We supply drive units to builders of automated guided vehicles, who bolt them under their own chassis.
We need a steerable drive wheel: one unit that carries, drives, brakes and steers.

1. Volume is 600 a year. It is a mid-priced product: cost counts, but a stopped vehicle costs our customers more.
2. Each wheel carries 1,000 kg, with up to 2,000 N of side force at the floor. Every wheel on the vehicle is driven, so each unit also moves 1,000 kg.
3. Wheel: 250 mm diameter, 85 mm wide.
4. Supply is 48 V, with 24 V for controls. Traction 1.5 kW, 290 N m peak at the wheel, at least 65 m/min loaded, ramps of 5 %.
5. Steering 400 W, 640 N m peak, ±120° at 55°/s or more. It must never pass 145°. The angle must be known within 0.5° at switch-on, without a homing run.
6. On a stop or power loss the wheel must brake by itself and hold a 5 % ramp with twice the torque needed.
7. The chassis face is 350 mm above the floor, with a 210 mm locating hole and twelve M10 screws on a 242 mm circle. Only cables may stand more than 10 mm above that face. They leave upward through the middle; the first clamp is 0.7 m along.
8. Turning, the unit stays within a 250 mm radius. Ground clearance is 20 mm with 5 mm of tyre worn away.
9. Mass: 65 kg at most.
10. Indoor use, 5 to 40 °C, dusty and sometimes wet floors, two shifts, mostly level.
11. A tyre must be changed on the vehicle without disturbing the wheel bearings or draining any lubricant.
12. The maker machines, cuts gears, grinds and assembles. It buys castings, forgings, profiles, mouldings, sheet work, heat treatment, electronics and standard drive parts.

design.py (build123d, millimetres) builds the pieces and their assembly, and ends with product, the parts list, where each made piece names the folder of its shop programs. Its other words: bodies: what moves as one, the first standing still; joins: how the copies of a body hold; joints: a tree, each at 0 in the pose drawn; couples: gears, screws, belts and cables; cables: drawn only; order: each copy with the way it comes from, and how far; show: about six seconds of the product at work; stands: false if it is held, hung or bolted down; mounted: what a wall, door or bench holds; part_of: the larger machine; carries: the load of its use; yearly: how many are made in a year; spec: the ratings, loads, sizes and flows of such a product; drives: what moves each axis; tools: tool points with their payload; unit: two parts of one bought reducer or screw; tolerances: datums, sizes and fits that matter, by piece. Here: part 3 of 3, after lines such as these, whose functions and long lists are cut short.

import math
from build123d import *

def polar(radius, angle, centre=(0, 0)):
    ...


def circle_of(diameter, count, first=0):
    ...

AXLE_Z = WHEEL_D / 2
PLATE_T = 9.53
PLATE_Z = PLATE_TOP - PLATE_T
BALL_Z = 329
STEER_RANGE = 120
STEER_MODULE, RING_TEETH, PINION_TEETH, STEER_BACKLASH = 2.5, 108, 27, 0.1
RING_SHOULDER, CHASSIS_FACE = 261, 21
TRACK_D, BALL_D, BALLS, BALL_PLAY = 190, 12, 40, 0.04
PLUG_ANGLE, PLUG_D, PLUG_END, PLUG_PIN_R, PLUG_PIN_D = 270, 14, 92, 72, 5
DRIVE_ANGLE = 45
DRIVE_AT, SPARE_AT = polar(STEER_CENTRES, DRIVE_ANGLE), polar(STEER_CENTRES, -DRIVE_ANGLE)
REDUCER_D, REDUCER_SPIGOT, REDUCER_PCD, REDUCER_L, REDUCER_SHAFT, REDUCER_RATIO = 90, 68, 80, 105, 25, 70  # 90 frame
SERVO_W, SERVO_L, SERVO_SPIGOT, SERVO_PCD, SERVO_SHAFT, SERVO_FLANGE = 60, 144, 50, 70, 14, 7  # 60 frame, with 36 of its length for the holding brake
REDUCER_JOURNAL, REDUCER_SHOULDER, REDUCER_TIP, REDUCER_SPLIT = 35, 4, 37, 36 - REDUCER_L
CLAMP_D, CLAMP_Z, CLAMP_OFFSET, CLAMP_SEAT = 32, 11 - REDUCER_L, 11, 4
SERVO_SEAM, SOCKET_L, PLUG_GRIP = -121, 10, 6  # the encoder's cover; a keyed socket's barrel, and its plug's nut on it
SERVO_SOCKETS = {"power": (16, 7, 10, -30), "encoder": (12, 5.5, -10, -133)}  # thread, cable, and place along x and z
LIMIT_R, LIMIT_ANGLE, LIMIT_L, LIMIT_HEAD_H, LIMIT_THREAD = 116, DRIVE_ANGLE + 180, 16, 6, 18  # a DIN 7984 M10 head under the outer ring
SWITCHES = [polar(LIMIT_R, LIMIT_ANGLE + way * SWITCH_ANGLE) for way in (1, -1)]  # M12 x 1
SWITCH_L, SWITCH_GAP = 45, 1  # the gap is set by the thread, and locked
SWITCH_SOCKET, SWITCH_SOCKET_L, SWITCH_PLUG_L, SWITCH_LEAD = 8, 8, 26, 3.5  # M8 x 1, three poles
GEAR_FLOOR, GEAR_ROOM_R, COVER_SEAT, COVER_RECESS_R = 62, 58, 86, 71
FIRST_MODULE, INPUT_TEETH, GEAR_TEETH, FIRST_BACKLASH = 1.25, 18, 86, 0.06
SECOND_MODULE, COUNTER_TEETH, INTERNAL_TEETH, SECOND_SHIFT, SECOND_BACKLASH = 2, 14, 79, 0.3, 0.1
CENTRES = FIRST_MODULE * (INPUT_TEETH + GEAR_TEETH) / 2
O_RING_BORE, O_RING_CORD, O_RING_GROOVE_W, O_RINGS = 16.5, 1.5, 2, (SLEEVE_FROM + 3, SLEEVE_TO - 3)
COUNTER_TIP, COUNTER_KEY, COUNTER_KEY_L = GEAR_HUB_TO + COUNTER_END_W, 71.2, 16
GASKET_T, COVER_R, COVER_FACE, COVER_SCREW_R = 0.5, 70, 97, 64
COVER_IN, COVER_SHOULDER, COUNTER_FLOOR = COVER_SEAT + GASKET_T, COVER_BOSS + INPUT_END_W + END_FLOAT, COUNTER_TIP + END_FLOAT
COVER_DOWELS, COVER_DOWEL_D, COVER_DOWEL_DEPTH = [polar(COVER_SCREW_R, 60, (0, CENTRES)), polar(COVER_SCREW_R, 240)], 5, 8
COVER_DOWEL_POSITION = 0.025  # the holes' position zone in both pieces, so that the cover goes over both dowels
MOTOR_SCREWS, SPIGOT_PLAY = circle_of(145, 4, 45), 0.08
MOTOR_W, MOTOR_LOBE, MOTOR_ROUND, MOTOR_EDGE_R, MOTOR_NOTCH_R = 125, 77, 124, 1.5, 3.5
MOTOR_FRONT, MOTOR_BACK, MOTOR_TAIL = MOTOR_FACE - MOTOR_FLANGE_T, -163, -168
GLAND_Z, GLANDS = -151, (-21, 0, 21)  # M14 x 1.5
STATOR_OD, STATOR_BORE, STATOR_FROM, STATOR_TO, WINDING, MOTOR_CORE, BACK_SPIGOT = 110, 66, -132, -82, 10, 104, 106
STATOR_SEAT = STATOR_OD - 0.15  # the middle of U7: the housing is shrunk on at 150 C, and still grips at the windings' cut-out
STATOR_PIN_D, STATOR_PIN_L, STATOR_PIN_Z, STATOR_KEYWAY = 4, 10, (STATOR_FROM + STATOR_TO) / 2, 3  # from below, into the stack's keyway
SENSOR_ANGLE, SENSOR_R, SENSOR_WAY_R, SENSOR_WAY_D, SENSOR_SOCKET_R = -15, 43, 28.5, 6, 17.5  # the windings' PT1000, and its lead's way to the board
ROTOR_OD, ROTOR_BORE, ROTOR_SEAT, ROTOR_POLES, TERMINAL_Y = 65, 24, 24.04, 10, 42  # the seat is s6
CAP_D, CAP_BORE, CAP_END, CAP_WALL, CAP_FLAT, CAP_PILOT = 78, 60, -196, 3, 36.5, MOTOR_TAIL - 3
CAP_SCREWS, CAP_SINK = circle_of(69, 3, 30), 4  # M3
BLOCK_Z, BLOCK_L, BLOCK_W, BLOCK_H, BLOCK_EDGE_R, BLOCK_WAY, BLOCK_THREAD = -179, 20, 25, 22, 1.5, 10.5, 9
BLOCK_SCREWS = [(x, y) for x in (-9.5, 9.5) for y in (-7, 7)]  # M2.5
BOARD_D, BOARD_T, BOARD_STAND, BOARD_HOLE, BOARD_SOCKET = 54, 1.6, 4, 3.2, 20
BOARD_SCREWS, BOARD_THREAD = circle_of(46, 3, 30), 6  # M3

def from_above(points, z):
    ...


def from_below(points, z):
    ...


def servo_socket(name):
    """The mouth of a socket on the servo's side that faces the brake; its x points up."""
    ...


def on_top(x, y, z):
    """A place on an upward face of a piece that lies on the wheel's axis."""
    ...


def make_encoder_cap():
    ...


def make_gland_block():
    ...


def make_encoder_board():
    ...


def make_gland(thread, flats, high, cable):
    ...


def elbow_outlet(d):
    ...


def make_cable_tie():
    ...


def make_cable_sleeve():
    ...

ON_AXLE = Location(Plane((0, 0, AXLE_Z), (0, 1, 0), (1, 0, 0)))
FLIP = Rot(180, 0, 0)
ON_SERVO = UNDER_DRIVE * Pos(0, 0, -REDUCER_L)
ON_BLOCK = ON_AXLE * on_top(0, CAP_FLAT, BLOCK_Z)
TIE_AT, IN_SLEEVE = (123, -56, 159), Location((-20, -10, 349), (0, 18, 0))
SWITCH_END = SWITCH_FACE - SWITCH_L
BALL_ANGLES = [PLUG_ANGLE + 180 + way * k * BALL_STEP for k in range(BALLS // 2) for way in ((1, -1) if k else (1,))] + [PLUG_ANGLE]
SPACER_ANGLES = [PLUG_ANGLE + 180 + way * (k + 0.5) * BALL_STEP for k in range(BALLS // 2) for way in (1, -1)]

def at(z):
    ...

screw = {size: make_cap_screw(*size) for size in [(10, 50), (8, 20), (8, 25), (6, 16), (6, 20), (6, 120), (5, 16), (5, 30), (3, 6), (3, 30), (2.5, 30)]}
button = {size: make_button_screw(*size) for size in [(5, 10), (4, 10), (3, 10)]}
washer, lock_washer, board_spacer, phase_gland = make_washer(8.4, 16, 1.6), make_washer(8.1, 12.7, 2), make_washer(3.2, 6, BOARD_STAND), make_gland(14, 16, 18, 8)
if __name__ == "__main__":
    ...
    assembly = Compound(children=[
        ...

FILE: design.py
        *[ON_AXLE * place * board_spacer for place in from_below(BOARD_SCREWS, CAP_PILOT)],  # Board spacer
        ON_AXLE * at(CAP_PILOT - BOARD_STAND) * FLIP * make_encoder_board(),  # Encoder board-1
        *[ON_AXLE * place * button[3, 10] for place in from_below(BOARD_SCREWS, CAP_PILOT - BOARD_STAND - BOARD_T)],  # Board screw
        ON_AXLE * make_encoder_cap(),  # Encoder cap-1
        *[ON_AXLE * place * screw[3, 30] for place in from_below(CAP_SCREWS, CAP_END + CAP_SINK)],  # Cap screw
        ON_BLOCK * make_gland_block(),  # Gland block-1
        *[ON_BLOCK * place * screw[2.5, 30] for place in from_above(BLOCK_SCREWS, BLOCK_H)],  # Block screw
        ON_BLOCK * at(BLOCK_H) * make_gland(12, 14, 18, 5.4),  # Encoder gland-1
        *[ON_AXLE * on_top(x, MOTOR_W / 2, GLAND_Z) * Rot(0, 0, 30) * phase_gland for x in GLANDS],  # Phase gland
        Pos(*TIE_AT) * Rot(-25, 0, 0) * make_cable_tie(),  # Cable tie-1
        IN_SLEEVE * make_cable_sleeve(),  # Cable sleeve-1
        *[ON_AXLE * place * washer for place in from_below(MOTOR_SCREWS, MOTOR_FRONT)],  # Motor washer
        *[ON_AXLE * place * lock_washer for place in from_below(MOTOR_SCREWS, MOTOR_FRONT - 1.6)],  # Motor lock washer
        *[ON_AXLE * place * screw[8, 25] for place in from_below(MOTOR_SCREWS, MOTOR_FRONT - 3.6)],  # Motor screw
    ])


def made(folder, material, finish, **more):
    return {"folder": folder, "material": material, "finish": finish, **more}


def bought(name, finish="blackened steel", **more):
    return {"bought": name, "finish": finish, **more}


def copies(name, count):
    return [f"{name}-{k + 1}" for k in range(count)]


def put(names, way=None, travel=None, **more):
    step = {"put": [names] if isinstance(names, str) else names, **more}
    return {**step, "from": way, "travel": travel} if way else step


def thread(male, d, pitch, start, end):
    return {"male": male, "d": d, "pitch": pitch, "from": start, "to": end}


UP, DOWN, BRAKE_SIDE, MOTOR_SIDE = [0, 0, 1], [0, 0, -1], [1, 0, 0], [-1, 0, 0]
KEY_SIDE = [0, *polar(1, 90 + 180 / INPUT_TEETH)]
BLACK, SATIN, STEEL, RUBBER = "blackened steel", "#2e2d34 paint", "ground steel", "black rubber"
TRACTION_MOTOR = "frameless servo motor 110 x 50, 48 V 1.5 kW, 5.7 N m, 2500 rpm, 39 A, class F, with PT1000 and keyway"
STEERING_MOTOR = "servo motor 60 frame, 48 V 400 W, 1.27 N m, 3000 rpm, 11 A, multi-turn absolute encoder, spring-applied holding brake 1.5 N m, 24 V 9 W"
REDUCER = "planetary reducer 90 frame, two stages, 70:1, 110 N m, 220 N m peak, output on taper rollers, 6 kN radial at the shaft's end"
BRAKE = "spring-applied brake 8 N m, 24 V 25 W, bore 14, 100 x 34, flange"
WHEEL_BEARING = "taper roller bearing 32010, 50 x 80 x 20, C 61 kN, C0 88 kN"
COUNTER_BEARING = "cylindrical roller bearing NJ 304 E, 20 x 52 x 15, C 31.5 kN, C0 26 kN"


def loading_steps():
    """Balls and spacers go in through the loading hole and are run round, the farthest first; the row is closed up for the last."""
    row = [*zip(copies("Ball", BALLS), BALL_ANGLES), *zip(copies("Ball spacer", BALLS), SPACER_ANGLES)]
    row = [(name, (PLUG_ANGLE - angle + 180) % 360 - 180) for name, angle in row]
    inward = [*polar(-1, PLUG_ANGLE), 0]
    *first, (last, _) = sorted(row, key=lambda item: -abs(item[1]))
    closed_up = {name: [*polar(math.copysign((BALLS - 1) * BALL_PLAY, back), PLUG_ANGLE - back - 90), 0] for name, back in first[-2:]}
    return [*[put(name, inward, 45, turn={"at": [0, 0, BALL_Z], "axis": UP, "angle": back}) for name, back in first], put(last, inward, 45, aside=closed_up)]


def cable(d, colour, steered, chassis):
    """A cable through points on the steered body, and from there free, so that it can twist, to where the vehicle holds it."""
    points = [Vector(p) for p in steered + chassis]
    legs = [(b - a).normalized() for a, b in zip(points, points[1:])]
    ways = [(a + b).normalized() for a, b in zip(legs[:1] + legs, legs + legs[-1:])]
    bodies = ["steered"] * len(steered) + ["chassis"] * len(chassis)
    return {"d": d, "finish": f"{colour} plastic", "through": [[body, [round(v, 2) for v in p], [round(v, 3) for v in way]] for body, p, way in zip(bodies, points, ways)]}


def phase(colour, y, lane_y, lane_z, angle):
    """From its crimp on the windings through its gland, the saddle and the housing's channel, and up through the sleeve."""
    across = polar(4.4, angle)
    return cable(7.5, colour, [(GLAND_Z, y, AXLE_Z + TERMINAL_Y + 3), (GLAND_Z, y, 190), (GLAND_Z, y, 203), (-146, y, 221), (-140, 0.8 * y, 240),
                               (-130, 0.35 * y + lane_y / 2, lane_z - 14), (-108, lane_y, lane_z), (-68, lane_y - 1, lane_z + 0.5),
                               (-46 + across[0], across[1] - 5, lane_z + 8), (-31 + across[0], across[1] - 8, lane_z + 27)],
                 [tuple((IN_SLEEVE * Pos(*across, z)).position) for z in (0, 22)])


def servo_lead(name):
    """The first two points of a servo's cable: in its plug, and straight out of it."""
    outlet = ON_SERVO * servo_socket(name) * elbow_outlet(SERVO_SOCKETS[name][0])
    return [tuple((outlet * at(z)).position) for z in (-3, 6)]


def switch_lead(k):
    return [(*SWITCHES[k], SWITCH_END - SWITCH_PLUG_L + z) for z in (3, -4)]


def sensor_lead():
    """From the end turns through the back shield, past the board's rim and into its socket."""
    board, bend = CAP_PILOT - BOARD_STAND - BOARD_T, (SENSOR_WAY_R - SENSOR_SOCKET_R) / 2
    way = [(SENSOR_R, STATOR_FROM - WINDING - 2), (SENSOR_R - 3, -149), (SENSOR_WAY_R + 2.5, -154.5), (SENSOR_WAY_R, MOTOR_BACK), (SENSOR_WAY_R, CAP_PILOT),
           *[polar(bend, -a, (SENSOR_SOCKET_R + bend, board - 6)) for a in range(0, 181, 45)], (SENSOR_SOCKET_R, board - 3.5)]
    return [tuple((ON_AXLE * Pos(*polar(radius, SENSOR_ANGLE), z)).position) for radius, z in way]


product = {
    "name": "Steerable drive wheel for guided vehicles",
    "yearly": 600,
    "part_of": "automated guided vehicle",
    "stands": False,
    "mounted": ["Outer ring-1"],
    "pieces": {
        "Outer ring": made("outer_ring", "alloy steel 42CrMo4", BLACK),
        "Inner ring": made("inner_ring", "alloy steel 42CrMo4", BLACK),
        "Loading plug": made("loading_plug", "alloy steel 42CrMo4", BLACK),
        "Ball spacer": made("ball_spacer", "PA6", "white plastic"),
        "Guard plate": made("guard_plate", "stainless steel 304", "stainless steel"),
        "Guard ring": made("guard_ring", "acetal (POM)", "#3a3c42 plastic"),
        "Steering plate": made("steering_plate", "mild steel S235", "black paint", threads=[thread(False, 12, 1, [x, y, 0], [x, y, PLATE_T]) for x, y in SWITCHES]),
        "Stop": made("stop", "mild steel S235", BLACK),
        "Steering pinion": made("steering_pinion", "case-hardening steel 16MnCr5", BLACK),
        "Pinion washer": made("pinion_washer", "steel C45", BLACK),
        "Housing": made("housing", "ductile iron", "#2c2c30 paint"),
        "Gear cover": made("gear_cover", "aluminium 6061-T6", SATIN),
        "Gasket": made("gasket", "card", "green paper"),  # oil-proof fibre sheet, 0.6 squeezed to 0.5
        "Axle": made("axle", "alloy steel 42CrMo4", STEEL),
        "Input shaft": made("input_shaft", "case-hardening steel 16MnCr5", STEEL),
        "Countershaft": made("countershaft", "case-hardening steel 16MnCr5", STEEL),
        "First gear": made("first_gear", "case-hardening steel 16MnCr5", STEEL),
        "Coupling sleeve": made("coupling_sleeve", "case-hardening steel 16MnCr5", "steel"),
        "Hub": made("hub", "ductile iron", "black paint"),
        "Ring gear": made("ring_gear", "alloy steel 42CrMo4", "steel"),
        "Rim": made("rim", "structural steel S355", BLACK),
        "Tyre": made("tyre", "cast polyurethane", "#3b3a40 rubber"),  # an elastomer of 93 Shore A: 1,000 kg flatten it by 1.4
        "Inner spacer": made("inner_spacer", "steel C45", "steel"),
        "Motor adapter": made("motor_adapter", "steel C45", BLACK),
        "Front shield": made("front_shield", "aluminium 6061-T6", SATIN),
        "Motor housing": made("motor_housing", "aluminium 6063-T6", SATIN),
        "Back shield": made("back_shield", "aluminium 6061-T6", SATIN),
        "Encoder cap": made("encoder_cap", "aluminium 6061-T6", SATIN),
        "Gland block": made("gland_block", "aluminium 6061-T6", SATIN),
        "Rotor shaft": made("rotor_shaft", "steel C45", STEEL),
        "Magnet holder": made("magnet_holder", "brass C360", "brass"),
        "Encoder board": made("encoder_board", "FR4", "green"),
        "Stator": bought(TRACTION_MOTOR, "steel", material="laminated silicon steel", grams=2050),
        "Windings": bought(TRACTION_MOTOR, "copper", material="copper, potted", grams=480),
        "Rotor": bought(TRACTION_MOTOR, "nickel", material="laminated steel with neodymium magnets", grams=930),
        "Steering motor": bought(STEERING_MOTOR, SATIN, material="aluminium", grams=1570, threads=[
            thread(True, d, 1, [x, -SERVO_W / 2 - SOCKET_L, z], [x, -SERVO_W / 2, z]) for d, _, x, z in SERVO_SOCKETS.values()]),
        "Steering rotor": bought(STEERING_MOTOR, STEEL, material="steel", grams=130),
        "Reducer case": bought(REDUCER, BLACK, material="steel", grams=2400, threads=[
            *[thread(False, 6, 1, [x, y, 0], [x, y, -13]) for x, y in circle_of(REDUCER_PCD, 4)],
            *[thread(False, 5, 0.8, [x, y, -REDUCER_L], [x, y, 12 - REDUCER_L]) for x, y in circle_of(SERVO_PCD, 4, 45)]]),
        "Reducer output": bought(REDUCER, STEEL, material="steel", grams=700, threads=[thread(False, 6, 1, [0, 0, REDUCER_TIP], [0, 0, REDUCER_TIP - 16])]),
        "Reducer input": bought(REDUCER, STEEL, material="steel", grams=100, threads=[thread(False, 4, 0.7, [-0.5, CLAMP_OFFSET, CLAMP_Z], [-11, CLAMP_OFFSET, CLAMP_Z])]),
        "Brake body": bought(BRAKE, BLACK, material="mild steel S235", grams=1050),
        "Brake armature": bought(BRAKE, "nitrided grey steel", material="mild steel S235", grams=270),
        "Brake disc": bought(BRAKE, "black linings", material="steel hub, aluminium disc with linings", grams=145),
        "Brake band": bought("brake dust band 100 x 18", RUBBER, material="rubber NBR", grams=11),
        "Brake cap": bought("brake dust cap 72 x 15", "black plastic", material="PP", grams=14),
        "Limit switch": bought("inductive proximity switch M12 x 1, 24 V, PNP normally closed, flush, 2 mm, M8 socket", "nickel-plated", material="brass", grams=22,
                               threads=[thread(True, 12, 1, [0, 0, 0], [0, 0, SWITCH_SOCKET_L - SWITCH_L]),
                                        thread(True, SWITCH_SOCKET, 1, [0, 0, SWITCH_SOCKET_L - SWITCH_L], [0, 0, -SWITCH_L])]),
        **{name: bought(f"keyed circular plug M{d} x 1, {kind}", "black plastic", material="PA6 with a brass nut", grams=grams,
                        threads=[thread(False, d, 1, [0, 0, -PLUG_GRIP], [0, 0, 0])])
           for name, d, kind, grams in (("Switch plug", SWITCH_SOCKET, "3 poles, 3 A, straight", 5), ("Servo power plug", SERVO_SOCKETS["power"][0], "4 poles 25 A and 2 poles 3 A, angled", 35),
                                        ("Servo encoder plug", SERVO_SOCKETS["encoder"][0], "8 poles, screened, angled", 20))},
        "Switch nut": bought("sensor lock nut M12 x 1", "nickel-plated", material="brass", grams=4, threads=[thread(False, 12, 1, [0, 0, 0], [0, 0, -4])]),
        "Encoder magnet": bought("MAGNET 6x3", "nickel"),  # magnetised across
        "Phase gland": bought("brass cable gland M14 x 1.5, cable 4 to 8 mm", "nickel-plated", material="brass", grams=19, threads=[thread(True, 14, 1.5, [0, 0, 0], [0, 0, -6])]),
        "Encoder gland": bought("brass cable gland M12 x 1.5, cable 3 to 5.5 mm", "nickel-plated", material="brass", grams=14, threads=[thread(True, 12, 1.5, [0, 0, 0], [0, 0, -6])]),
        "Tie saddle": bought("cable tie saddle, screw M4, with tie 4.8 x 200", "black plastic", material="PA6", grams=2),
        "Cable tie": bought("cable tie 4.8 x 100", "white plastic", material="PA6", grams=0.4, flexible=True),
        "Cable sleeve": bought("PVC sleeving 17.6 x 0.7, 20 long", "grey plastic", material="PVC", grams=1.1, flexible=True),
        "Ball": bought("BALL 12", STEEL),
        "Wheel bearing inner": bought(WHEEL_BEARING, STEEL, material="bearing steel", grams=250),
        "Wheel bearing outer": bought(WHEEL_BEARING, STEEL, material="bearing steel", grams=120),
        "Roller bearing inner": bought(COUNTER_BEARING, STEEL, material="bearing steel", grams=35),
        "Roller bearing outer": bought(COUNTER_BEARING, STEEL, material="bearing steel", grams=120),
        **{f"{name} {ring}": bought(f"BEARING {number}", STEEL) for ring in ("inner", "outer")
           for name, number in (("Axle bearing", 6003), ("Cover bearing", 6002), ("Bearing 6203", 6203), ("Bearing 6204", 6204))},
        "Slewing seal": bought("slewing ring lip seal 183 x 203 x 3.5, with a foot for a groove 2 wide, nbr", RUBBER, material="rubber NBR", grams=14),
        "V-ring": bought("V-ring seal VL-170, nbr", RUBBER, material="rubber NBR", grams=20),
        "Hub seal": bought("rotary shaft seal 60 x 80 x 8, type A, nbr", RUBBER, material="rubber", grams=38.7),
        "Axle seal": bought("rotary shaft seal 17 x 30 x 7, type A, nbr", RUBBER, material="rubber", grams=7),
        "Cover seal": bought("rotary shaft seal 15 x 26 x 7, type A, nbr", RUBBER, material="rubber", grams=5),
        "Grease nipple": bought("grease nipple M6, DIN 71412 A, straight", "zinc steel", material="zinc steel", grams=3.1, threads=[thread(True, 6, 1, [0, 0, -5.5], [0, 0, 0])]),
        **{name: bought("taper screw plug DIN906 M10x1, steel, hexagon socket 5", material="mild steel S235", grams=3.9, threads=[thread(True, 10, 1, [0, 0, 0], [0, 0, -8])])
           for name in ("Fill plug", "Drain plug")},
        "Coupling O-ring": bought(f"ORING {O_RING_BORE}x{O_RING_CORD}", RUBBER, material="rubber FKM"),
        "Wave washer": bought("wave spring washer for bearing 6203, 39.6 x 33.2 x 0.5, free height 3.2, 70 N at 1.9", "bright steel", material="spring steel", grams=1.4, flexible=True),
        "Brake circlip": bought("shaft circlip DIN 471 14 x 1, groove 13.4 x 1.1", material="spring steel", grams=0.65, flexible=True),
        "Shaft key": bought("parallel key DIN6885 A 5 x 5 x 16, steel C45", "bright steel", material="steel C45", grams=2.9),
        "Gear key": bought("parallel key DIN6885 A 6 x 6 x 16, steel C45", "bright steel", material="steel C45", grams=4.1),
        "Pinion key": bought("parallel key DIN6885 A 8 x 7 x 28, steel C45", "bright steel", material="steel C45", grams=11.5),
        "Earth washer": bought("ISO7089 M3", "zinc steel"),
        "Earth lock washer": bought("spring lock washer M3, DIN 7980, square section, 3.1 x 5.6 x 1", "zinc steel", material="spring steel", grams=0.1),
        "Motor washer": bought("ISO7089 M8"),
        "Motor lock washer": bought("spring lock washer M8, DIN 7980, square section, 8.1 x 12.7 x 2", material="spring steel", grams=1.2),
        "Board spacer": bought("aluminium round spacer M3 x 4, plain, outside 6", "aluminium", material="aluminium", grams=0.2),
        **{name: bought(f"ISO2338 {size}", STEEL) for name, size in
           (("Plug pin", "5x30"), ("Ring dowel", "8x30"), ("Cover dowel", "5x16"), ("Wheel dowel", "6x30"), ("Adapter dowel", "4x12"), ("Stator pin", "4x10"))},
        **{name: bought(f"ISO4762 {size}") for name, size in
           (("Ring screw", "M10x50"), ("Reducer screw", "M6x20"), ("Steering motor screw", "M5x16"), ("Axle screw", "M8x20"),
            ("Cover screw", "M5x16"), ("Brake screw", "M5x30"), ("Ring gear screw", "M6x16"), ("Rim screw", "M8x20"), ("Adapter screw", "M5x16"),
            ("Motor screw", "M8x25"), ("Cap screw", "M3x30"), ("Clamp screw", "M4x12"))},
        "Tie screw": bought("ISO4762 M6x120", "zinc steel"),
        "Block screw": bought("ISO4762 M2.5x30", "zinc steel"),
        "Limit screw": bought("low head socket screw DIN 7984 M10 x 16, 10.9", material="steel", grams=17, threads=[thread(True, 10, 1.5, [0, 0, 0], [0, 0, -LIMIT_L])]),
        "Stop screw": bought("ISO10642 M6x14"),
        "Pinion screw": bought("ISO10642 M6x20"),
        "Saddle screw": bought("ISO7380 M4x10"),
        "Guard screw": bought("ISO7380 M5x10"),
        "Earth screw": bought("ISO4762 M3x6", "zinc steel"),
        "Board screw": bought("ISO7380 M3x10", "zinc steel"),
    },
    "bodies": {
        # The sleeve only sits on the phase wires; balls and spacers run round at half the steering angle
        "chassis": ["Outer ring-1", *copies("Slewing seal", 2), "Limit screw-1", "Cable sleeve-1"],
        "steered": [
            "Inner ring-1", *copies("Ball", BALLS), *copies("Ball spacer", BALLS), "Loading plug-1", "Plug pin-1", *copies("Grease nipple", 2), *copies("Ring screw", 8),
            *copies("Ring dowel", 2), "Guard plate-1", "Guard ring-1", *copies("Guard screw", 4), "Steering plate-1", "Stop-1", *copies("Stop screw", 3),
            *copies("Limit switch", 2), *copies("Switch nut", 2), *copies("Switch plug", 2), *copies("Tie saddle", 3), *copies("Saddle screw", 3), "Reducer case-1",
            "Servo power plug-1", "Servo encoder plug-1", "Drain plug-1", "Stator pin-1", *copies("Earth washer", 2), *copies("Earth lock washer", 2),
            *copies("Reducer screw", 4), "Steering motor-1", *copies("Steering motor screw", 4), "Housing-1", "Axle-1", *copies("Axle screw", 6), "Axle seal-1",
            "Axle bearing outer-1", "Cover bearing outer-1", "Roller bearing outer-1", "Bearing 6204 outer-1", *copies("Bearing 6203 outer", 2), "Gasket-1", "Gear cover-1",
            "Cover seal-1", *copies("Cover dowel", 2), *copies("Cover screw", 8), "Fill plug-1", "Brake body-1", "Brake armature-1", "Brake band-1", "Brake cap-1",
            *copies("Brake screw", 3), *copies("Wheel bearing inner", 2), "Inner spacer-1", "Motor adapter-1", "Adapter dowel-1", *copies("Adapter screw", 6),
            "Front shield-1", "Motor housing-1", "Back shield-1", "Stator-1", "Windings-1", "Wave washer-1", *copies("Tie screw", 4), *copies("Earth screw", 2),
            *copies("Board spacer", 3), "Encoder board-1", *copies("Board screw", 3), "Encoder cap-1", *copies("Cap screw", 3), "Gland block-1",
            *copies("Block screw", 4), "Encoder gland-1", *copies("Phase gland", 3), "Cable tie-1",
            *copies("Motor washer", 4), *copies("Motor lock washer", 4), *copies("Motor screw", 4)],
        "pinion": ["Reducer output-1", "Pinion key-1", "Steering pinion-1", "Pinion washer-1", "Pinion screw-1"],
        "steering rotor": ["Steering rotor-1", "Reducer input-1", "Clamp screw-1"],
        "wheel": ["Hub-1", "Ring gear-1", "Rim-1", "Tyre-1", "V-ring-1", "Wheel dowel-1", *copies("Ring gear screw", 6), *copies("Rim screw", 6),
                  *copies("Wheel bearing outer", 2), "Hub seal-1"],
        "countershaft": ["Countershaft-1", "Gear key-1", "First gear-1", "Roller bearing inner-1", "Bearing 6203 inner-1"],
        "traction rotor": ["Input shaft-1", "Axle bearing inner-1", "Cover bearing inner-1", "Shaft key-1", "Brake disc-1", "Brake circlip-1", *copies("Coupling O-ring", 2),
                           "Coupling sleeve-1", "Rotor shaft-1", "Rotor-1", "Bearing 6204 inner-1", "Bearing 6203 inner-2", "Magnet holder-1", "Encoder magnet-1"],
    },
    # Every screw is set with medium threadlocker. Both gear stages and the wheel bearings share one lithium EP grease: the first stage is filled
    # through its plug, the ring gear through the leg's nipple with the drain plug out, so that old grease leaves there and not past the V-ring.
    # The coupling is packed for life. Seals are drawn as fitted; V-ring and brake band are stretched onto their seats, not pressed
    "joins": [
        ["Plug pin-1", "Inner ring-1", "press"], ["Guard ring-1", "Guard plate-1", "snap"], ["Tyre-1", "Rim-1", "overmould"],
        *[[seal, "Outer ring-1", "press"] for seal in copies("Slewing seal", 2)],
        *[[pin, "Housing-1", "press"] for pin in copies("Ring dowel", 2) + copies("Cover dowel", 2)],
        ["Wheel dowel-1", "Hub-1", "press"], ["Adapter dowel-1", "Axle-1", "press"], ["Steering pinion-1", "Reducer output-1", "press"],
        *[[ring, "Hub-1", "press"] for ring in copies("Wheel bearing outer", 2)],
        ["Axle bearing inner-1", "Input shaft-1", "press"], ["Cover bearing inner-1", "Input shaft-1", "press"],
        ["Roller bearing inner-1", "Countershaft-1", "press"], ["First gear-1", "Countershaft-1", "press"], ["Bearing 6203 inner-1", "Countershaft-1", "press"],
        ["Bearing 6204 inner-1", "Rotor shaft-1", "press"], ["Bearing 6203 inner-2", "Rotor shaft-1", "press"],
        ["Hub seal-1", "Hub-1", "press"], ["Axle seal-1", "Axle-1", "press"], ["Cover seal-1", "Gear cover-1", "press"], ["V-ring-1", "Ring gear-1", "press"],
        ["Brake band-1", "Brake body-1", "press"], ["Brake cap-1", "Brake body-1", "snap"],
        ["Stator-1", "Motor housing-1", "press"], ["Stator pin-1", "Motor housing-1", "press"], ["Rotor-1", "Rotor shaft-1", "press"],
        ["Magnet holder-1", "Rotor shaft-1", "glue"], ["Encoder magnet-1", "Magnet holder-1", "glue"],
        ["Steering rotor-1", "Reducer input-1", "clamp"], ["Brake circlip-1", "Input shaft-1", "snap"],
    ],
    "joints": [
        {"name": "steering", "type": "hinge", "on": "chassis", "moves": "steered", "at": [0, 0, BALL_Z], "axis": UP, "range": [-STEER_RANGE, STEER_RANGE]},
        {"name": "traction", "type": "hinge", "on": "steered", "moves": "wheel", "at": [0, 0, AXLE_Z], "axis": BRAKE_SIDE},
        {"name": "pinion", "type": "hinge", "on": "steered", "moves": "pinion", "at": [*DRIVE_AT, PLATE_Z - 20], "axis": UP},
        {"name": "steering rotor", "type": "hinge", "on": "steered", "moves": "steering rotor", "at": [*DRIVE_AT, PLATE_Z - REDUCER_L], "axis": UP},
        {"name": "countershaft", "type": "hinge", "on": "steered", "moves": "countershaft", "at": [COUNTER_KEY, 0, AXLE_Z + CENTRES], "axis": BRAKE_SIDE},
        {"name": "traction rotor", "type": "hinge", "on": "steered", "moves": "traction rotor", "at": [0, 0, AXLE_Z], "axis": BRAKE_SIDE},
    ],
    "couples": [
        {"follows": "pinion", "drive": "steering", "ratio": RING_TEETH / PINION_TEETH, "between": ["Steering pinion-1", "Outer ring-1"]},
        {"follows": "steering rotor", "drive": "pinion", "ratio": REDUCER_RATIO, "between": ["Reducer input-1", "Reducer output-1"], "unit": True},
        {"follows": "countershaft", "drive": "traction", "ratio": INTERNAL_TEETH / COUNTER_TEETH, "between": ["Countershaft-1", "Ring gear-1"]},
        {"follows": "traction rotor", "drive": "countershaft", "ratio": -GEAR_TEETH / INPUT_TEETH, "between": ["Input shaft-1", "First gear-1"]},
    ],
    "drives": [
        # 1.27 N m x 280 x 0.9, at 3000 rpm. The peak puts 160 N m and 5.05 kN on the reducer's shaft, 5 inside its end
        {"joint": "steering", "by": ["Steering motor-1", "Steering rotor-1"], "rated": 320, "peak": 640, "speed": 64, "brake": True},
        # The rating is for S2 30 min, as is usual for a fanless traction motor; full load on the level takes a third of it
        {"joint": "traction", "by": ["Stator-1", "Rotor-1"], "rated": 145, "peak": 290, "speed": 556, "brake": True},
    ],

    # Supply: the vehicle's 48 V battery and its 24 V converter. Its two servo drives, their fuses (50 A, 16 A) and the stop
    # button's contactor, which takes torque off both drives and drops both brakes, are in its cabinet.
    #   48 V, 39 A (78 A peak): traction drive to the windings, three single cores of 10 mm2, yellow, blue and red
    #   48 V, 11 A (22 A peak): steering drive to the servo, 4 x 1.5 mm2
    #   24 V, 0.4 A: the steering drive's brake output, with its varistor, to the servo's brake, 2 x 0.25 mm2 in the same cable
    #   24 V, 1 A: the traction drive's brake output, with its varistor, to the coil, 2 x 0.5 mm2
    #   24 V, 15 mA each: two limit switches to the steering drive's limit inputs, 3 x 0.25 mm2 each
    #   5 V, 100 mA: traction drive to the encoder board, A, B and index as RS-422 pairs, U, V and W, 7 x 2 x 0.08 mm2, screened
    #   1 mA: the windings' PT1000, by way of the board and that cable's seventh pair, to the traction drive, which cuts its current
    #         back from 110 C and stops at 130 C; the board's chips bear 125 C, and stay under 100 C
    #   5 V and 3.6 V standby: steering drive to the servo's absolute encoder, 3 x 2 x 0.14 mm2, screened
    # Servo and switches unplug where they sit. All leads run on for 0.7 m to the vehicle's first clamp, twist over that length and end there in
    # keyed plugs: 75 A single-pole housings for the phases, circular plugs for the rest. They are drawn to just above the ring
    "cables": [
        *[phase(*way) for way in (("yellow", GLANDS[0], -4.4, 277.5, 270), ("blue", GLANDS[1], 0, 285.2, 150), ("red", GLANDS[2], 4.4, 277.5, 30))],
        cable(5, "black", [(BLOCK_Z - 0.4, 0, AXLE_Z + BOARD_SOCKET + 3), (BLOCK_Z, 0, 170), (BLOCK_Z, 0, 201), (-172, 1, 217), (-161, 5, 228), (-150, 9, 241),
                           (-134, 11, 273), (-108, 7.5, 285), (-60, 9, 286), (-24, 7, 288), (-5, -5, 303)], [(2, -15, 349), (-3, -9, 369)]),
        cable(1.6, "white", sensor_lead(), []),
        cable(4.5, "black", [(122, -35.5, 95), (124, -50, 98), (128, -63, 110), (130, -68, 128), (127.5, -64, 144), (124, -58, 160), (121.5, -54, 178), (122, -44, 205),
                             (124, -25, 234), (124, -8, 257), (116, -3.5, 276), (98, -3.5, 283.5), (55, -5, 284), (22, -11, 299)], [(11, -15, 349), (3, -9, 369)]),
        cable(SWITCH_LEAD, "dark grey", [*switch_lead(0), (116, -22, 214), (118.5, -32, 195), (122, -42, 178), (122.5, -49, 165), (120.5, -55, 157), (116, -63.5, 155),
                                         (111.5, -71, 161.5), (109.5, -71.5, 175), (109, -62, 193), (107, -44, 215), (105, -22, 236), (108, -6, 249), (110, -2, 262),
                                         (105.5, -2.5, 273), (95, -3, 277), (85, -3, 277), (55, 1, 278), (30, 1, 292)], [(15, -9, 349), (7, -5, 369)]),
        cable(SWITCH_LEAD, "dark grey", [*switch_lead(1), (-16.5, 120, 218), (-17, 133, 213), (-15, 147, 222), (-13, 152, 245), (-12, 151, 268), (-10, 142, 281),
                                         (-8.5, 128, 285), (-7.5, 112, 286), (-8, 90, 285), (-8, 50, 285), (-11, 18, 301)], [(-10, 8, 347), (-4, 5, 369)]),
        cable(SERVO_SOCKETS["power"][1], "black", [*servo_lead("power"), (129.5, 59, 214), (130, 46, 230), (129.5, 29, 246), (124, 15, 263), (111, 8, 274), (94, 6.5, 277.5), (60, 9, 277.5),
                                                   (26, 19, 284), (4, 15, 308)], [(-3, 5, 347), (4, 5, 369)]),
        cable(SERVO_SOCKETS["encoder"][1], "black", [*servo_lead("encoder"), (111, 66, 160), (114, 58, 205), (120, 36, 240), (122.5, 23, 263), (117, 12.5, 279), (106, 6.5, 285.5), (90, 5, 286),
                                                     (60, 5, 286), (32, 11, 293), (15, 12, 316)], [(6, 9, 347), (11, 7, 369)]),
    ],
    "order": [
        put("Housing-1"), put("Grease nipple-2", [0, 1, 0], 15), put("Drain plug-1", DOWN, 15),
        put(copies("Ring dowel", 2), UP, 20), put(copies("Cover dowel", 2), BRAKE_SIDE, 25),
        {"group": "axle", "steps": [put("Axle-1"), put("Axle seal-1", BRAKE_SIDE, 25), put("Adapter dowel-1", MOTOR_SIDE, 15)]},
        put("@axle", MOTOR_SIDE, 160), put(copies("Axle screw", 6), MOTOR_SIDE, 150),
        {"group": "input shaft", "steps": [
            put("Input shaft-1"), put(["Axle bearing inner-1", "Axle bearing outer-1"], MOTOR_SIDE, 70)]},
        put("@input shaft", BRAKE_SIDE, 125),
        {"group": "countershaft", "steps": [
            put("Countershaft-1"), put(["Roller bearing inner-1", "Roller bearing outer-1"], BRAKE_SIDE, 50), put("Gear key-1", UP, 10),
            put("First gear-1", BRAKE_SIDE, 35), put(["Bearing 6203 inner-1", "Bearing 6203 outer-1"], BRAKE_SIDE, 20)]},
        put("@countershaft", BRAKE_SIDE, 110),
        put(["Cover bearing inner-1", "Cover bearing outer-1"], BRAKE_SIDE, 50), put("Gasket-1", BRAKE_SIDE, 45),
        {"group": "cover", "steps": [put("Gear cover-1"), put("Cover seal-1", MOTOR_SIDE, 25)]},
        put("@cover", BRAKE_SIDE, 50), put(copies("Cover screw", 8), BRAKE_SIDE, 30),
        {"group": "tyred rim", "steps": [put("Rim-1"), put("Tyre-1", in_place="poured")]},
        {"group": "wheel", "steps": [
            put("Hub-1"), put("Wheel bearing outer-1", BRAKE_SIDE, 25), put("Wheel bearing outer-2", MOTOR_SIDE, 35),
            put("Wheel dowel-1", MOTOR_SIDE, 30), put("Ring gear-1", BRAKE_SIDE, 20), put(copies("Ring gear screw", 6), MOTOR_SIDE, 30),
            put("V-ring-1", BRAKE_SIDE, 12), put("@tyred rim", MOTOR_SIDE, 90), put(copies("Rim screw", 6), MOTOR_SIDE, 65)]},
        put("Wheel bearing inner-1", MOTOR_SIDE, 120), put("Inner spacer-1", MOTOR_SIDE, 100), put("@wheel", MOTOR_SIDE, 140),
        put("Wheel bearing inner-2", MOTOR_SIDE, 90), put("Hub seal-1", MOTOR_SIDE, 65), put("Motor adapter-1", MOTOR_SIDE, 70), put(copies("Adapter screw", 6), MOTOR_SIDE, 75),
        {"group": "coupling", "steps": [put("Coupling sleeve-1"), put("Coupling O-ring-1", MOTOR_SIDE, 8), put("Coupling O-ring-2", BRAKE_SIDE, 8)]},
        {"group": "rotor", "steps": [
            put("Rotor shaft-1"), put("Rotor-1", MOTOR_SIDE, 95), put(["Bearing 6204 inner-1", "Bearing 6204 outer-1"], BRAKE_SIDE, 50),
            put(["Bearing 6203 inner-2", "Bearing 6203 outer-2"], MOTOR_SIDE, 25), put("Magnet holder-1", MOTOR_SIDE, 12), put("Encoder magnet-1", MOTOR_SIDE, 8)]},
        {"group": "stator", "steps": [
            put("Motor housing-1"), put("Stator pin-1", DOWN, 15), put(["Stator-1", "Windings-1"], BRAKE_SIDE, 105), put(copies("Phase gland", 3), UP, 15)]},
        {"group": "back shield", "steps": [put("Back shield-1"), put("Wave washer-1", BRAKE_SIDE, 20)]},
        {"group": "cap", "steps": [put("Encoder cap-1"), put("Gland block-1", UP, 10), put(copies("Block screw", 4), UP, 35), put("Encoder gland-1", UP, 12)]},
        {"group": "motor", "steps": [
            put("Front shield-1"), put("@rotor", MOTOR_SIDE, 50), put("@stator", MOTOR_SIDE, 120), put("@back shield", MOTOR_SIDE, 25),
            put(copies("Tie screw", 4), MOTOR_SIDE, 125), put(copies("Earth washer", 2), MOTOR_SIDE, 12), put(copies("Earth lock washer", 2), MOTOR_SIDE, 12),
            put(copies("Earth screw", 2), MOTOR_SIDE, 15), put(copies("Board spacer", 3), MOTOR_SIDE, 10),
            put("Encoder board-1", MOTOR_SIDE, 10), put(copies("Board screw", 3), MOTOR_SIDE, 15), put("@cap", MOTOR_SIDE, 20),
            put(copies("Cap screw", 3), MOTOR_SIDE, 35), put("@coupling", BRAKE_SIDE, 30)]},
        put("@motor", MOTOR_SIDE, 115), put(copies("Motor washer", 4), MOTOR_SIDE, 140), put(copies("Motor lock washer", 4), MOTOR_SIDE, 140),
        put(copies("Motor screw", 4), MOTOR_SIDE, 165),
        put("Shaft key-1", KEY_SIDE, 10), put(["Brake body-1", "Brake armature-1", "Brake disc-1"], BRAKE_SIDE, 35), put(copies("Brake screw", 3), BRAKE_SIDE, 45),
        put("Brake circlip-1", BRAKE_SIDE, 15), put("Brake band-1", BRAKE_SIDE, 40), put("Brake cap-1", BRAKE_SIDE, 10), put("Fill plug-1", BRAKE_SIDE, 15),
        {"group": "steering drive", "steps": [
            put(["Reducer case-1", "Reducer output-1", "Reducer input-1"]), put(["Steering motor-1", "Steering rotor-1"], DOWN, 35),
            put(copies("Steering motor screw", 4), DOWN, 161), put("Clamp screw-1", BRAKE_SIDE, 45), put("Pinion key-1", [*polar(1, DRIVE_ANGLE + 180), 0], 10),
            put(["Servo power plug-1", "Servo encoder plug-1"], [0, -1, 0], 15)]},
        {"group": "plate", "steps": [
            put("Steering plate-1"), put("Stop-1", UP, 10), put(copies("Stop screw", 3), UP, 18), put(copies("Limit switch", 2), DOWN, 15),
            put(copies("Switch nut", 2), DOWN, 45), put(copies("Switch plug", 2), DOWN, 12), put(copies("Tie saddle", 3), DOWN, 10), put(copies("Saddle screw", 3), DOWN, 15),
            put("@steering drive", DOWN, 45), put(copies("Reducer screw", 4), UP, 45)]},
        put("@plate", UP, 261),
        {"group": "slewing bearing", "steps": [
            put("Outer ring-1"), put("Inner ring-1", UP, 55), *loading_steps(), put("Loading plug-1", [*polar(-1, PLUG_ANGLE), 0], 35), put("Plug pin-1", UP, 45),
            put("Slewing seal-1", UP, 18), put("Slewing seal-2", DOWN, 18), put("Grease nipple-1", UP, 20), put("Limit screw-1", DOWN, 28)]},
        put("@slewing bearing", UP, 45), put(copies("Ring screw", 8), UP, 80),
        put("Steering pinion-1", UP, 60), put("Pinion washer-1", UP, 25), put("Pinion screw-1", UP, 40),
        {"group": "guard", "steps": [put("Guard plate-1"), put("Guard ring-1", UP, 15)]},
        put("@guard", UP, 35), put(copies("Guard screw", 4), UP, 25),
        put("Cable sleeve-1", UP, 30), put("Cable tie-1", in_place="tied"),
    ],
    "show": [
        {"move": {"traction": 540}, "seconds": 1.5, "steady": True},
        {"move": {"steering": 90, "traction": 900}, "seconds": 1.5},
        {"move": {"steering": -90, "traction": 360}, "seconds": 2.8},
        {"move": {"steering": 0, "traction": 0}, "seconds": 1.5},
    ],
    "tolerances": {"Motor housing": {"features": [{"at": [STATOR_SEAT / 2, 0, STATOR_PIN_Z], "size": "JS7"}]},
                   **{name: {"features": [{"at": [x, y, z], "position": COVER_DOWEL_POSITION} for x, y in COVER_DOWELS]}
                      for name, z in (("Housing", COVER_SEAT - COVER_DOWEL_DEPTH / 2), ("Gear cover", (COVER_IN + COVER_FACE) / 2))}},
    "tools": [{"on": "Outer ring-1", "at": [0, 0, BALL_Z + CHASSIS_FACE], "payload_kg": 1000}],
    "carries": [{"on": ["Tyre-1"], "newtons": 9810, "way": UP}],  # 1,000 kg on the wheel
    "spec": {"grams": 59000, "volts": 48, "watts": 1900, "mates": [["Outer ring-1", "PCD 242"]],
             "loads": [{"joint": "traction", "newton_metres": 290}, {"joint": "steering", "newton_metres": 640}]},
}
